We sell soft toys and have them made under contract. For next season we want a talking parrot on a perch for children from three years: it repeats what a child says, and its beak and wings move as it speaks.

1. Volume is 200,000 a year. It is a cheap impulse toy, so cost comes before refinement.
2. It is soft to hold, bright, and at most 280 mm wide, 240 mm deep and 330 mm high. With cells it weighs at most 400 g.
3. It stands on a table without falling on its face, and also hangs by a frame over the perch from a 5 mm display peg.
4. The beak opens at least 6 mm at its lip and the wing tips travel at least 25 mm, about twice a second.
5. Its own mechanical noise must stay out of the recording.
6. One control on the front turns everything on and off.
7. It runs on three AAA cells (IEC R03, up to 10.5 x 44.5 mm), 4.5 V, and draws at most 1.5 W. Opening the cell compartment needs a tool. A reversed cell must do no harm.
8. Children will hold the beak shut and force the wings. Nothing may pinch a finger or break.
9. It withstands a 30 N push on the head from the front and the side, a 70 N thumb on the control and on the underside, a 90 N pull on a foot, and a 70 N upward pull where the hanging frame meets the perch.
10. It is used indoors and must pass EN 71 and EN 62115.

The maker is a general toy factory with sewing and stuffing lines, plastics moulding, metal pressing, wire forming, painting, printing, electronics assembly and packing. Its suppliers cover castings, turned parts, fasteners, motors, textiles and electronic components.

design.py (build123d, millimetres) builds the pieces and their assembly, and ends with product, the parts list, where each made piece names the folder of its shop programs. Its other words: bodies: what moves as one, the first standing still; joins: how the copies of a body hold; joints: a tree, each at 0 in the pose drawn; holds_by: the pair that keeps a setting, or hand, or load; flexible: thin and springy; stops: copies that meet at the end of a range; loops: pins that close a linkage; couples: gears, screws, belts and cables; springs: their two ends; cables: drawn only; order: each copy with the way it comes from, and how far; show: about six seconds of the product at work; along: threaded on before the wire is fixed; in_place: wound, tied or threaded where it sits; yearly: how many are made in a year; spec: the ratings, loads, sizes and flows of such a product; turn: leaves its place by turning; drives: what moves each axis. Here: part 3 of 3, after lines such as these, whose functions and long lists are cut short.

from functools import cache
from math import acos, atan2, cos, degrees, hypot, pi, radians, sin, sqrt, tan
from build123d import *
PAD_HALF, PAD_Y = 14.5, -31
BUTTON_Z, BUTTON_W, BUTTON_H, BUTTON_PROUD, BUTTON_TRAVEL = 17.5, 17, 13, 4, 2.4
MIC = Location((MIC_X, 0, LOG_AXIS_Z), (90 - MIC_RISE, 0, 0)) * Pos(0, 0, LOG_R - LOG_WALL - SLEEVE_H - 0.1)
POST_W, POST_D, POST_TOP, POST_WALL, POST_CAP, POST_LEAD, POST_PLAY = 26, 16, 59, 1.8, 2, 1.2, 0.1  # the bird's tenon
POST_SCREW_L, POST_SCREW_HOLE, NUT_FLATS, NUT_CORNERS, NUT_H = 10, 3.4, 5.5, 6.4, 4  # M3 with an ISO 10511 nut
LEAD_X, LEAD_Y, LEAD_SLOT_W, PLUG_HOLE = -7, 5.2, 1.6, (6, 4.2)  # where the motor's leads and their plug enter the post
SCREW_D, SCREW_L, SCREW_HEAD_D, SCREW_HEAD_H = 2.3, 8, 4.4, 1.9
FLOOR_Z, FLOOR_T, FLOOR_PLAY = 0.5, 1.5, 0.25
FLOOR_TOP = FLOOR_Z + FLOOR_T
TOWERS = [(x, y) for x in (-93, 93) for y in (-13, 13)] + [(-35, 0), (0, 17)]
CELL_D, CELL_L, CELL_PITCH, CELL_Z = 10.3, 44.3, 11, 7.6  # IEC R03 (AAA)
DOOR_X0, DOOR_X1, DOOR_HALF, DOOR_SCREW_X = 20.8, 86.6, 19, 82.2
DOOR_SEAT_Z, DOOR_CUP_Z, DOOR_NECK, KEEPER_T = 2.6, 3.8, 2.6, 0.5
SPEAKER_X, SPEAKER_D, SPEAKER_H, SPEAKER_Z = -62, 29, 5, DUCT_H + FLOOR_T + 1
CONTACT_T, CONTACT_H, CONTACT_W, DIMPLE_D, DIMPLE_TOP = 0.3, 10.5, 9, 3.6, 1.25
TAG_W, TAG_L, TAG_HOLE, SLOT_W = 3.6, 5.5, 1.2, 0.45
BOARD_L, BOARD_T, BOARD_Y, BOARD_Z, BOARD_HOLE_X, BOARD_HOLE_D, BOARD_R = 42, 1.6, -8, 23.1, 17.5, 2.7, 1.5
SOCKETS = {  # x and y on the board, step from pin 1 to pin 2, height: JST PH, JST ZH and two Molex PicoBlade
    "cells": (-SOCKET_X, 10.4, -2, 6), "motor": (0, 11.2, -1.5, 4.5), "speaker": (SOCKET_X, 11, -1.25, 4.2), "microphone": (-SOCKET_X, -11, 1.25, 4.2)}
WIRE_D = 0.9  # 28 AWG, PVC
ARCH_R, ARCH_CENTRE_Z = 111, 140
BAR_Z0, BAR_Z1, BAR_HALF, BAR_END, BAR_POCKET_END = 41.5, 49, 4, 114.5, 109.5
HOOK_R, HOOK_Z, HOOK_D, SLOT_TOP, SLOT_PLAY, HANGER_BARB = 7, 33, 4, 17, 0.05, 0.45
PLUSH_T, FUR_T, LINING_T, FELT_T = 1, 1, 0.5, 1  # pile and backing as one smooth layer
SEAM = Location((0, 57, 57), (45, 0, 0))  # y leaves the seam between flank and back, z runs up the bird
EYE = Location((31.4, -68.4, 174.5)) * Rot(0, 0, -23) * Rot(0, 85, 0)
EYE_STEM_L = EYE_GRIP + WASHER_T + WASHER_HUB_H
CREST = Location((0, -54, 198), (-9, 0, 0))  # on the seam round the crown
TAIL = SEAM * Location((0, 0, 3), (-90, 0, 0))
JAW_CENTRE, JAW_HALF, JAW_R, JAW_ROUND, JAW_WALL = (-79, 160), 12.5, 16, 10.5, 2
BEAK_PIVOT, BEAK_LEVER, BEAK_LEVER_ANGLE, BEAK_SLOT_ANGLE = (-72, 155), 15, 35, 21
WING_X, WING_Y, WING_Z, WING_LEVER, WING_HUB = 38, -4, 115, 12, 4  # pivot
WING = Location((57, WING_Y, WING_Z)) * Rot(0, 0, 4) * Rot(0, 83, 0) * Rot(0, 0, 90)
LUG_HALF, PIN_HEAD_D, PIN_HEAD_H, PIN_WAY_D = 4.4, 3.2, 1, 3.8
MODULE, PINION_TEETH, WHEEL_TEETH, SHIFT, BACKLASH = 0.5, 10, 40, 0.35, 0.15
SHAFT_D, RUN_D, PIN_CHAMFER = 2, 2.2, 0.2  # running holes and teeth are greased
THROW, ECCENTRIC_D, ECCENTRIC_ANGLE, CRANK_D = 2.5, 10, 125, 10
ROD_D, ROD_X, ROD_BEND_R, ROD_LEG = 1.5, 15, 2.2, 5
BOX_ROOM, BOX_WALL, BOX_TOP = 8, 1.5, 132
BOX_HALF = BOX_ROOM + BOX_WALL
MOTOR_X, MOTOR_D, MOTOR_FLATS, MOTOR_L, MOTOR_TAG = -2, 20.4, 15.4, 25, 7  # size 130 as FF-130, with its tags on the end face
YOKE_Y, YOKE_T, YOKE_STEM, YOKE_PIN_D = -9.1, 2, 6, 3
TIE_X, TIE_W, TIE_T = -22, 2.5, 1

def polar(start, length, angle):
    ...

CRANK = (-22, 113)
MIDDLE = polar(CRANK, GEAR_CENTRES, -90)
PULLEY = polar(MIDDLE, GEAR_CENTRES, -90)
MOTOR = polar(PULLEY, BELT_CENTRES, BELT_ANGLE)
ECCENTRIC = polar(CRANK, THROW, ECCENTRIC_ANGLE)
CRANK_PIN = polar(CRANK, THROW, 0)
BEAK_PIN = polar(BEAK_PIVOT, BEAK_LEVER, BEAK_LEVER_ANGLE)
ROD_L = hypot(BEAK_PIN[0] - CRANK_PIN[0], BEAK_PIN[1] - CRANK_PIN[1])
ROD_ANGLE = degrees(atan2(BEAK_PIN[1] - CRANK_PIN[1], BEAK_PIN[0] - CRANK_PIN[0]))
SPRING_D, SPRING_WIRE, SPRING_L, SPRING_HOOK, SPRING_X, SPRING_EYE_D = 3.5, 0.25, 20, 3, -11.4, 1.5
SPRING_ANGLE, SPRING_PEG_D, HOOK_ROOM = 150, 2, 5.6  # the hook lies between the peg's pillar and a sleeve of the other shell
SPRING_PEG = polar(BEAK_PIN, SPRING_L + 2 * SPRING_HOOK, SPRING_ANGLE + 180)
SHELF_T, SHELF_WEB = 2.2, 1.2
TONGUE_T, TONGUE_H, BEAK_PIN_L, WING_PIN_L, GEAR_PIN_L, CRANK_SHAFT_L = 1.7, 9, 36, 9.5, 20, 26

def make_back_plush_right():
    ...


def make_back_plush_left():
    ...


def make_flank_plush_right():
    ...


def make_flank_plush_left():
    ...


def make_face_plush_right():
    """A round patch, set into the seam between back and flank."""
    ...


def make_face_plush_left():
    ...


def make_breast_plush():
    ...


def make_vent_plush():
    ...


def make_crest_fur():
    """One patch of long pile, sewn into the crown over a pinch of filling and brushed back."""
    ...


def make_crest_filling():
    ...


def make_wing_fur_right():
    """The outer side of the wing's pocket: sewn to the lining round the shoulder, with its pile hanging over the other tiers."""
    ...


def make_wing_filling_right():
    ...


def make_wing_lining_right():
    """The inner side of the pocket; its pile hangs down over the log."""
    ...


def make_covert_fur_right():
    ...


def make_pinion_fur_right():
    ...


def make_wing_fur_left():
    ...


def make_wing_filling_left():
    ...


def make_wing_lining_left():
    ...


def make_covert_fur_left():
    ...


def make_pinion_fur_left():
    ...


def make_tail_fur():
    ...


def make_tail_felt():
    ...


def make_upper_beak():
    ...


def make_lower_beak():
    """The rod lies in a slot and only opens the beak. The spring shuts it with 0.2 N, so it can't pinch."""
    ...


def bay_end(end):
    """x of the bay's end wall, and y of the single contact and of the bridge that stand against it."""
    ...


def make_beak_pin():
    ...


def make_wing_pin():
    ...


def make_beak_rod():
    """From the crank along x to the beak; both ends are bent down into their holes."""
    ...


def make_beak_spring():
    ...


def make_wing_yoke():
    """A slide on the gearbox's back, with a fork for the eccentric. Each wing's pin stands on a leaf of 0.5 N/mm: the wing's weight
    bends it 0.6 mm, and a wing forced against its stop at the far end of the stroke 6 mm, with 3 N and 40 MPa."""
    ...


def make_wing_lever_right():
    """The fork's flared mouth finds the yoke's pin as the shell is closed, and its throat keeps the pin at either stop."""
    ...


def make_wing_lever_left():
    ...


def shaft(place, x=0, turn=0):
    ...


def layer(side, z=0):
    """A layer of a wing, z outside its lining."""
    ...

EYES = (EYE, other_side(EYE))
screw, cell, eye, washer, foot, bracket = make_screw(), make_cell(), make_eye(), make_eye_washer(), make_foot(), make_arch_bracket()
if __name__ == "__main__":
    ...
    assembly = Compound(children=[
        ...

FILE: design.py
        Location() * make_wing_yoke(),  # Wing yoke-1
        shaft(CRANK_PIN, ROD_X, ROD_ANGLE) * make_beak_rod(),  # Beak rod-1
        Location((SPRING_X, *polar(SPRING_PEG, SPRING_HOOK, SPRING_ANGLE)), (SPRING_ANGLE - 90, 0, 0)) * make_beak_spring(),  # Beak spring-1
        shaft(BEAK_PIVOT, -BEAK_PIN_L / 2) * make_beak_pin(),  # Beak pin-1
        Location() * make_lower_beak(),  # Lower beak-1
        Location() * make_upper_beak(),  # Upper beak-1
        Location() * make_wing_lever_right(),  # Wing lever right-1
        Location() * make_wing_lever_left(),  # Wing lever left-1
        *[Location((side * WING_X, WING_Y + LUG_HALF, WING_Z), (90, 0, 0)) * make_wing_pin() for side in (1, -1)],  # Wing pin
        Location() * make_back_plush_right(),  # Back plush right-1
        Location() * make_back_plush_left(),  # Back plush left-1
        Location() * make_flank_plush_right(),  # Flank plush right-1
        Location() * make_flank_plush_left(),  # Flank plush left-1
        Location() * make_breast_plush(),  # Breast plush-1
        SEAM * make_vent_plush(),  # Vent plush-1
        Location() * make_face_plush_right(),  # Face plush right-1
        Location() * make_face_plush_left(),  # Face plush left-1
        *[place * eye for place in EYES],  # Eye
        *[place * Pos(0, 0, -EYE_STEM_L) * washer for place in EYES],  # Eye washer
        CREST * make_crest_fur(),  # Crest fur-1
        CREST * make_crest_filling(),  # Crest filling-1
        TAIL * make_tail_fur(),  # Tail fur-1
        TAIL * Pos(0, 0, -FELT_T) * make_tail_felt(),  # Tail felt-1
        layer(1, -LINING_T) * make_wing_lining_right(),  # Wing lining right-1
        layer(-1, -LINING_T) * make_wing_lining_left(),  # Wing lining left-1
        layer(1) * make_wing_filling_right(),  # Wing filling right-1
        layer(-1) * make_wing_filling_left(),  # Wing filling left-1
        layer(1) * make_wing_fur_right(),  # Wing fur right-1
        layer(-1) * make_wing_fur_left(),  # Wing fur left-1
        layer(1, FUR_T) * make_covert_fur_right(),  # Covert fur right-1
        layer(-1, FUR_T) * make_covert_fur_left(),  # Covert fur left-1
        layer(1) * make_pinion_fur_right(),  # Pinion fur right-1
        layer(-1) * make_pinion_fur_left(),  # Pinion fur left-1
    ])

BLACK, ORANGE, NATURAL = "#262626 plastic", "#f09a10 plastic", "#e8e4d8 plastic"
YELLOW, GREEN, WHITE, CREAM, CRIMSON, BLUE, TEAL = (f"{shade} fabric" for shade in ("#dcd820", "#22c04a", "#eeeeea", "#f2eeb4", "#d82848", "#3858b0", "#30b8b0"))
MADE = [
    ("ABS", BLACK, ["Log", "Floor", "Battery door", "Arch bracket", "Body shell right", "Body shell left"]),
    ("ABS", ORANGE, ["Button", "Foot", "Upper beak", "Lower beak"]),
    ("ABS", NATURAL, ["Gearbox case", "Gearbox cover"]),
    ("PP", BLACK, ["Arch", "Hanger"]),
    ("PP", NATURAL, ["Wing lever right", "Wing lever left"]),
    ("PC", "#121a16 plastic", ["Eye"]),
    ("acetal (POM)", "white plastic", ["Motor pulley", "Pulley gear", "Output gear", "Beak crank", "Wing yoke"]),
    ("PA6", NATURAL, ["Middle gear", "Wing eccentric", "Eye washer"]),
    ("cold-heading steel C10C", "nickel", ["Crank shaft", "Wing pin"]),
    ("stainless steel 304", "stainless steel", ["Beak rod", "Beak spring"]),
    ("FR4", "green", ["Board"]),
    ("fabric", YELLOW, ["Flank plush right", "Flank plush left", "Breast plush", "Vent plush"]),
    ("fabric", GREEN, ["Back plush right", "Back plush left"]),
    ("fabric", WHITE, ["Face plush right", "Face plush left"]),
    ("fabric", CREAM, ["Crest fur"]),
    ("fabric", CRIMSON, ["Wing fur right", "Wing fur left", "Wing lining right", "Wing lining left"]),
    ("fabric", BLUE, ["Covert fur right", "Covert fur left"]),
    ("fabric", TEAL, ["Pinion fur right", "Pinion fur left", "Tail fur"]),
    ("felt", TEAL, ["Tail felt"]),
]
MOTOR_UNIT = "brushed DC motor, size 130 (FF-130), 4.5 V, 8000 rpm free, 0.7 A stalled, knurled shaft, with 100 nF suppression capacitor"
SWITCH_UNIT = "latching push switch 8 x 8, two-pole changeover, six right-angle pins, latches at 1.5 of 2.5 mm, 30 V 1 A"
X, Y, Z, NEG_X, NEG_Y, NEG_Z = [1, 0, 0], [0, 1, 0], [0, 0, 1], [-1, 0, 0], [0, -1, 0], [0, 0, -1]
SIDES = (("right", 1, 1), ("left", -1, 2))  # name, sign of x, copy number
FLAGS = {"Eye": {"set": True}}
YOKE_UP, YOKE_DOWN = CRANK[1] + THROW - ECCENTRIC[1], ECCENTRIC[1] - CRANK[1] + THROW
WING_RANGE = [round(degrees(atan2(travel, WING_LEVER)), 1) for travel in (-YOKE_UP, YOKE_DOWN)]


def beak_angle(reach):
    """How far the beak has opened when crank and rod in line span reach."""
    y, z = CRANK[0] - BEAK_PIVOT[0], CRANK[1] - BEAK_PIVOT[1]
    corner = acos((y * y + z * z + BEAK_LEVER ** 2 - reach ** 2) / (2 * BEAK_LEVER * hypot(y, z)))
    return round(degrees(atan2(z, y) + corner) - BEAK_LEVER_ANGLE, 1)


def copies(name, count):
    return [f"{name}-{k + 1}" for k in range(count)]


def put(names, way, travel):
    return {"put": [names] if isinstance(names, str) else names, "from": list(way), "travel": travel}


def sided(way, sign):
    return [sign * way.X, way.Y, way.Z]


def socket(name, k):
    """Where a lead enters its keyed socket under the board, and its way in."""
    x, y, step, height = SOCKETS[name]
    return [-x - (k - 0.5) * step, BOARD_Y + y, BOARD_Z - BOARD_T - height], Z


def wire(colour, *points):
    return {"d": WIRE_D, "finish": f"{colour} plastic", "through": [["frame", list(at), list(way)] for at, way in points]}


def motor_lead(k, colour):
    way, x = 2 * k - 1, MOTOR_X - MOTOR_L
    y, lane, under = MOTOR[0] + way * MOTOR_TAG, MOTOR[0] + way * 0.5, MOTOR[1] - MOTOR_FLATS / 2 - BOX_WALL - 0.18 - WIRE_D / 2
    (beside, *mouth), _ = socket("motor", k)
    slot = LEAD_X - way * 0.6
    return wire(colour, ((beside, *mouth), NEG_Z), ((beside, 6.7, 13), Y), ((beside, 10.2, 19), Z), ((beside, 6.5, 24.7), (0, -1, 0.3)), ((beside - 1, 2.5, 30), Z),
                ((slot, LEAD_Y, POST_TOP - 6), Z), ((slot, LEAD_Y, POST_TOP + SHELF_T + 2), Z), ((-12, lane + 3.5, under - 0.5), (-1, -0.7, 0.2)),
                ((TIE_X + 3, lane, under), NEG_X), ((TIE_X - 3, lane, under), NEG_X), ((x - 7, (y + lane) / 2, MOTOR[1] - 5), (0, way, 1)), ((x - 2.5, y, MOTOR[1]), X))


CONTACTS = ["Plus contact-1", "Minus contact-1", *copies("Bridge contact", 2)]
TAG_Z = CELL_Z + CONTACT_H / 2 + TAG_L - TAG_W / 2
WING_DOWN, WING_OUT = -Plane(WING).y_dir, Plane(WING).z_dir

product = {
    "name": "Talking parrot toy on a perch",
    "yearly": 200000,

    "pieces": {
        **{name: {"folder": name.lower().replace(" ", "_"), "material": material, "finish": finish, **FLAGS.get(name, {})}
           for material, finish, names in MADE for name in names},
        **{name: {"bought": f"TAPPING {SCREW_D}x{SCREW_L}"} for name in ("Floor screw", "Board screw", "Bracket screw", "Arch screw", "Shell screw", "Beak screw", "Gearbox screw")},
        **{name: {"bought": f"ISO2338 {SHAFT_D}x{length}"} for name, length in (("Gear shaft", GEAR_PIN_L), ("Beak pin", BEAK_PIN_L))},
        "Door screw": {"bought": "captive thread-forming pan head screw 2.3 x 8, cross recess", "material": "steel", "finish": "zinc steel", "grams": 0.4,
                       "threads": [{"male": True, "d": SCREW_D, "pitch": -1, "from": [0, 0, -DOOR_NECK], "to": [0, 0, -SCREW_L]}]},
        "Retaining washer": {"bought": "retaining washer for captive screws 1.8 x 4.4 x 0.5", "material": "TPU", "finish": "black plastic", "grams": 0.01},
        "Post screw": {"bought": f"ISO7045 M3x{POST_SCREW_L}"},
        "Post nut": {"bought": "ISO10511 M3"},
        "Cell": {"bought": "CELL AAA"},
        "Plus contact": {"bought": "AAA battery contact, plate with dimple and solder tag, nickel plated", "material": "spring steel", "finish": "nickel", "grams": 0.3},
        **{name: {"bought": f"AAA battery contact, {kind}, nickel plated", "material": "spring steel", "finish": "nickel", "grams": grams, "flexible": True}
           for name, kind, grams in (("Minus contact", "conical spring on a plate with solder tag", 0.4), ("Bridge contact", "conical spring and dimple on one plate", 0.6))},
        **{name: {"bought": "polyester fibre filling for soft toys, EN 71", "material": "fabric", "finish": WHITE, "grams": grams}  # stuffed to 25 g a litre
           for name, grams in (("Crest filling", 0.3), ("Wing filling right", 1.3), ("Wing filling left", 1.3))},
        "Motor": {"bought": MOTOR_UNIT, "material": "steel", "finish": "zinc steel", "grams": 16},
        "Motor shaft": {"bought": MOTOR_UNIT, "material": "steel", "finish": "steel", "grams": 0.85},
        "Belt": {"bought": "square drive belt 1 x 1, 24 inside diameter, NBR", "material": "rubber NBR", "finish": "black rubber", "grams": 0.1},  # stretched 6% as fitted
        "Cable tie": {"bought": "cable tie 2.5 x 100", "material": "PA6", "finish": NATURAL, "grams": 0.25},
        "Speaker": {"bought": "speaker 29 mm, 8 ohm 0.5 W", "material": "steel", "finish": "zinc steel", "grams": 6},
        "Microphone": {"bought": "electret microphone 6 x 2.7", "material": "aluminium", "finish": "aluminium", "grams": 0.2},
        "Microphone sleeve": {"bought": "rubber holder for a 6 mm microphone", "material": "rubber NBR", "finish": "black rubber", "grams": 0.15},
        "Switch": {"bought": SWITCH_UNIT, "material": "PA6", "finish": "grey plastic", "grams": 0.7},
        "Switch plunger": {"bought": SWITCH_UNIT, "material": "acetal (POM)", "finish": "blue plastic", "grams": 0.2},
    },
    "bodies": {
        "frame": ["Log-1"],
        "button": ["Button-1", "Switch plunger-1"],
        "rotor": ["Motor shaft-1", "Motor pulley-1"],
        "pulley gear": ["Pulley gear-1"],
        "middle gear": ["Middle gear-1"],
        "crank": ["Crank shaft-1", "Output gear-1", "Wing eccentric-1", "Beak crank-1"],
        "yoke": ["Wing yoke-1"],
        "rod": ["Beak rod-1"],
        "beak": ["Lower beak-1"],
        **{f"{name} wing": [f"{piece} {name}-1" for piece in ("Wing lever", "Wing lining", "Wing fur", "Wing filling", "Covert fur", "Pinion fur")] for name, _, _ in SIDES},
    },
    "joins": [
        ["Motor pulley-1", "Motor shaft-1", "press"],
        *[[name, "Crank shaft-1", "press"] for name in ("Output gear-1", "Wing eccentric-1", "Beak crank-1")],
        ["Button-1", "Switch plunger-1", "press"],  # a key cap's light fit; the button's flange keeps it in
        ["Switch-1", "Board-1", "solder"],
        ["Microphone-1", "Microphone sleeve-1", "press"], ["Microphone sleeve-1", "Log-1", "glue"], ["Speaker-1", "Floor-1", "glue"],
        *[[name, "Log-1", "glue"] for name in copies("Foot", 2)],
        *[[name, "Floor-1", "press"] for name in CONTACTS],
        ["Hanger-1", "Arch-1", "snap"], ["Cable tie-1", "Gearbox case-1", "tie"],
        # the skin's edges are glued to the shells round the mouth, the armholes and the post
        *[[panel, f"Body shell {name}-1", "glue"] for name, _, _ in SIDES for panel in ("Breast plush-1", "Vent plush-1", f"Flank plush {name}-1", f"Back plush {name}-1")],
        ["Back plush right-1", "Back plush left-1", "sew"], ["Tail felt-1", "Vent plush-1", "sew"], ["Tail fur-1", "Tail felt-1", "sew"],
        *[join for name, _, k in SIDES for join in (
            [f"Wing pin-{k}", f"Body shell {name}-1", "press"], [f"Eye-{k}", f"Eye washer-{k}", "stake"],
            *[[f"Flank plush {name}-1", other, "sew"] for other in ("Breast plush-1", "Vent plush-1", f"Face plush {name}-1")],
            *[[f"Back plush {name}-1", other, "sew"] for other in ("Crest fur-1", "Tail fur-1", f"Flank plush {name}-1", f"Face plush {name}-1")],
            *[[f"Wing lining {name}-1", f"{other} {name}-1", "sew"] for other in ("Wing lever", "Wing fur", "Pinion fur")],
            [f"Covert fur {name}-1", f"Pinion fur {name}-1", "sew"])],
    ],
    "joints": [
        {"name": "crank", "type": "hinge", "on": "frame", "moves": "crank", "at": [0, *CRANK], "axis": X},
        {"name": "middle gear", "type": "hinge", "on": "frame", "moves": "middle gear", "at": [0, *MIDDLE], "axis": X},
        {"name": "pulley gear", "type": "hinge", "on": "frame", "moves": "pulley gear", "at": [0, *PULLEY], "axis": X},
        {"name": "rotor", "type": "hinge", "on": "frame", "moves": "rotor", "at": [MOTOR_X, *MOTOR], "axis": X},
        {"name": "rod", "type": "hinge", "on": "crank", "moves": "rod", "at": [BOX_HALF + 2, *CRANK_PIN], "axis": X},
        {"name": "beak", "type": "hinge", "on": "frame", "moves": "beak", "at": [0, *BEAK_PIVOT], "axis": X, "range": [beak_angle(ROD_L - THROW), beak_angle(ROD_L + THROW)]},
        {"name": "yoke", "type": "slide", "on": "frame", "moves": "yoke", "at": [YOKE_STEM / 2, YOKE_Y + YOKE_T / 2, WING_Z], "axis": Z, "range": [-round(YOKE_DOWN, 2), round(YOKE_UP, 2)]},
        *[{"name": f"{name} wing", "type": "hinge", "on": "frame", "moves": f"{name} wing", "at": [sign * WING_X, WING_Y, WING_Z], "axis": [0, -sign, 0], "range": WING_RANGE}
          for name, sign, _ in SIDES],
        {"name": "button", "type": "slide", "on": "frame", "moves": "button", "at": [0, PAD_Y, BUTTON_Z], "axis": Y, "range": [0, BUTTON_TRAVEL], "holds_by": ["Switch plunger-1", "Switch-1"]},
    ],
    # The switch ends the button's way out just before its flange meets the log
    "stops": [{"joint": "button", "at": 0, "between": ["Button-1", "Log-1"]}, {"joint": "button", "at": BUTTON_TRAVEL, "between": ["Button-1", "Board-1"]}],
    "loops": [
        {"between": ["rod", "beak"], "at": [JAW_HALF - 1, *BEAK_PIN], "axis": X},  # the end of a slot, which the spring holds against the rod
        {"between": ["yoke", "crank"], "type": "slot", "at": [-BOX_HALF - 2, *ECCENTRIC], "axis": X, "along": Y},
        *[{"between": [f"{name} wing", "yoke"], "type": "slot", "at": [sign * (WING_X - WING_LEVER), WING_Y, WING_Z], "axis": Y, "along": X} for name, sign, _ in SIDES],
    ],
    "couples": [
        {"follows": "middle gear", "drive": "crank", "ratio": -WHEEL_TEETH / PINION_TEETH, "between": ["Middle gear-1", "Output gear-1"]},
        {"follows": "pulley gear", "drive": "middle gear", "ratio": -WHEEL_TEETH / PINION_TEETH, "between": ["Pulley gear-1", "Middle gear-1"]},
        {"follows": "rotor", "drive": "pulley gear", "between": ["Motor pulley-1", "Pulley gear-1"], "belt": "Belt-1"},
    ],
    "springs": [{"copy": "Beak spring-1", "from": ["frame", [SPRING_X, *polar(SPRING_PEG, SPRING_HOOK, SPRING_ANGLE)]], "to": ["beak", [SPRING_X, *polar(SPRING_PEG, SPRING_HOOK + SPRING_L, SPRING_ANGLE)]]}],
    # 0.6 mN m at 6000 rpm through 3 x 4 x 4 at 60% gives 17 mN m at 125 rpm; the belt slips at about 45. Beak and wings ask 5
    "drives": [{"joint": "crank", "by": ["Motor-1", "Motor shaft-1"], "rated": 0.017, "peak": 0.045, "speed": 750}],
    # One rail: three AAA cells, 4.5 V, 1 A at most. Plus runs from its contact to the board, through the latching switch (the only stop) and a resettable fuse.
    # Motor: 0.7 A stalled, switched by a MOSFET with a flyback diode, two leads up the post. Speaker: 8 ohm on the voice chip's bridge, two leads.
    # Microphone: biased by the board, two leads; it feeds the voice chip and the controller's sound trigger. No brake, encoder or fan.
    # Each pair is soldered to its part and plugs into the board from below; those from the floor have a loop, so that it can be laid aside.
    "cables": [
        wire("red", ((bay_end(1)[0] - CONTACT_T, -CELL_PITCH, TAG_Z), NEG_X), ((50, 8, 16), NEG_X), ((25, -6, 16), NEG_X), ((14, -9, 10), (-1, -0.1, -0.3)),
             ((4, -4, 9), Y), ((11, 2, 9), X), socket("cells", 0)),
        wire("black", ((bay_end(-1)[0] + CONTACT_T, CELL_PITCH, TAG_Z), X), ((33, 16, 17), Y), ((26, 21, 16), (-1, 0, -0.3)), ((14, 20, 9), (-1, -0.2, -0.4)),
             ((7.5, 14, 8), NEG_Y), ((12, 6, 8.5), (1, -0.6, 0.1)), socket("cells", 1)),
        motor_lead(0, "red"), motor_lead(1, "black"),
        *[wire(colour, ((SPEAKER_X + 10, y, SPEAKER_Z + 2.7), (1, 0.5, 1)), ((-42, 12 + y / 2, 31), (1, 0.6, 0)), ((-27, 19 + y / 2, 12), (1, 0, -0.5)), ((-17 + y / 2, 12, 10), NEG_Y), socket("speaker", k))
          for k, (y, colour) in enumerate(((-2, "yellow"), (2, "yellow")))],
        *[wire(colour, ((MIC * Pos(way, 0, 0)).position, -Plane(MIC).z_dir), ((31, -19 + way, 18), (-1, -0.3, -0.4)), ((21, -21.5 + way, 12.5), NEG_X), socket("microphone", k))
          for k, (way, colour) in enumerate(((-1.2, "red"), (1.2, "black")))],
    ],
    "order": [
        {"put": ["Log-1"]},
        put(copies("Foot", 2), Z, 20),
        {"group": "gearbox", "steps": [
            {"put": ["Gearbox case-1"]},
            {"group": "motor", "steps": [{"put": ["Motor-1", "Motor shaft-1"]}, put("Motor pulley-1", X, 15)]},
            put("@motor", X, 40), {"put": ["Cable tie-1"], "in_place": "tied"},
            put(copies("Gear shaft", 2), X, 25),
            {"group": "output", "steps": [{"put": ["Crank shaft-1"]}, put("Output gear-1", NEG_X, 20)]},
            put("@output", X, 30), put("Middle gear-1", X, 25), put("Pulley gear-1", X, 25),
            {"put": ["Belt-1"], "in_place": "wound"},  # it is stretched over both pulleys
            put("Wing yoke-1", Y, 45), put("Gearbox cover-1", X, 40), put(copies("Gearbox screw", 3), X, 20),
            put("Wing eccentric-1", NEG_X, 20), put("Beak crank-1", X, 20)]},
        *[step for name, sign, k in SIDES for step in (
            {"group": f"{name} side", "steps": [{"put": [f"Body shell {name}-1"]}, put(f"Wing lever {name}-1", (sign, 0, 0), 45),
                                                {"put": [f"Wing pin-{k}"], "path": [[0, WING_PIN_L + 1, 0], [-sign * 45, 0, 0]]}]},
            {"group": f"{name} face", "steps": [{"put": [f"Face plush {name}-1"]}, put(f"Eye-{k}", sided(Plane(EYE).z_dir, sign), 15),
                                                put(f"Eye washer-{k}", sided(-Plane(EYE).z_dir, sign), 15)]},
            {"group": f"{name} wing", "steps": [
                {"put": [f"Wing lining {name}-1"]}, *[put(f"{tier} fur {name}-1", sided(WING_OUT, sign), 30) for tier in ("Pinion", "Covert", "Wing")],
                put(f"Wing filling {name}-1", sided(WING_DOWN, sign), 100)]})],
        # Skin and wings are sewn by machine, away from the hard parts. One slit stays open, from the post along the vent's left side, past the tail and up the back to the crest
        {"group": "skin", "steps": [
            {"put": ["Back plush right-1"]}, put("Back plush left-1", NEG_X, 50),
            *[put(panel, (sign, 0, 0), 50) for name, sign, _ in SIDES for panel in (f"Flank plush {name}-1", f"@{name} face")],
            put("Breast plush-1", NEG_Y, 100), put("Vent plush-1", NEG_Z, 30),
            put("Crest filling-1", Z, 30), put("Crest fur-1", Z, 30), put("Tail felt-1", (0, 1, -1), 10), put("Tail fur-1", (0, 1, -1), 10)]},
        # The bird is built lying on its left side, with the crank turned as drawn and the wings down, and is dressed before it meets the log
        {"group": "bird", "steps": [
            {"put": ["@left side"]}, put("Post nut-1", X, 20),
            put("@gearbox", X, 60), put("Beak pin-1", X, 45), put("Lower beak-1", X, 45), put("Beak spring-1", X, 50), put("Beak rod-1", X, 30),
            put("@right side", X, 60), put(copies("Shell screw", 3), X, 55), put("Upper beak-1", NEG_Y, 30), put("Beak screw-1", X, 45),
            {"put": ["@skin"], "along": "Body shell right-1"},  # pulled over the head like a hood, wrapped round body and paddles, and closed by a ladder stitch
            *[{"put": [f"@{name} wing"], "along": f"Wing lever {name}-1"} for name, _, _ in SIDES]]},  # each wing is a pocket, tacked through its paddle's eyes
        put("@bird", Z, 30), put("Post screw-1", NEG_Z, 70),
        put("Arch-1", Z, 200), put(copies("Arch screw", 2), NEG_Z, 50), put(copies("Arch bracket", 2), Z, 30), put(copies("Bracket screw", 2), NEG_Z, 50),
        {"put": ["Hanger-1"], "path": [[0, 0, -SLOT_TOP - 3], [0, -15, 0]]},
        {"put": ["Button-1"], "path": [[0, 10, 0], [0, 0, -30]]},
        {"group": "board", "steps": [{"put": ["Board-1"]}, put(["Switch-1", "Switch plunger-1"], NEG_Z, 15)]},
        {"put": ["@board"], "path": [[0, 4, 0], [0, 0, -30]]},
        put(copies("Board screw", 2), NEG_Z, 35),
        {"group": "microphone", "steps": [{"put": ["Microphone sleeve-1"]}, put("Microphone-1", -Plane(MIC).z_dir, 10)]},
        {"put": ["@microphone"], "path": [list(Plane(MIC).z_dir * -6), [0, 0, -30]]},
        {"group": "floor", "steps": [{"put": ["Floor-1"]}, put("Speaker-1", Z, 20), put(CONTACTS, NEG_Z, 25)]},
        put("@floor", NEG_Z, 30), put(copies("Floor screw", len(TOWERS)), NEG_Z, 35), put(copies("Cell", 3), NEG_Z, 20),
        {"group": "door", "steps": [{"put": ["Battery door-1"]}, put("Retaining washer-1", Z, 5)]},
        {"put": ["@door"], "turn": {"at": [DOOR_X0, 0, FLOOR_TOP], "axis": Y, "angle": 20}, "path": [[4, 0, -2.6], [0, 0, -15]]},
        put("Door screw-1", NEG_Z, 15),
    ],
    "show": [{"move": {"button": BUTTON_TRAVEL}, "seconds": 0.4}, {"move": {"crank": 2880}, "seconds": 5, "steady": True}, {"move": {"button": 0}, "seconds": 0.4}],
    "spec": {"grams": 295,
             "volts": 4.5, "watts": 1.5, "use": "toy",
             "loads": [  # a child's push on the head from the front and from the side, a thumb on the button and on the floor, and the toy test's pull on a foot and on the arch
                 {"on": "Body shell right-1", "newtons": 30, "way": Y, "at": [5, -86, 185]}, {"on": "Body shell right-1", "newtons": 30, "way": NEG_X, "at": [30, -57, 168]},
                 {"on": "Button-1", "newtons": 70, "way": Y}, {"on": "Floor-1", "newtons": 70, "way": Z, "at": [-10, -8, FLOOR_Z]},
                 {"on": "Foot-1", "newtons": 90, "way": Z}, {"on": "Arch-1", "newtons": 70, "way": Z, "at": [ARCH_R, 0, BAR_Z0]}]},
}
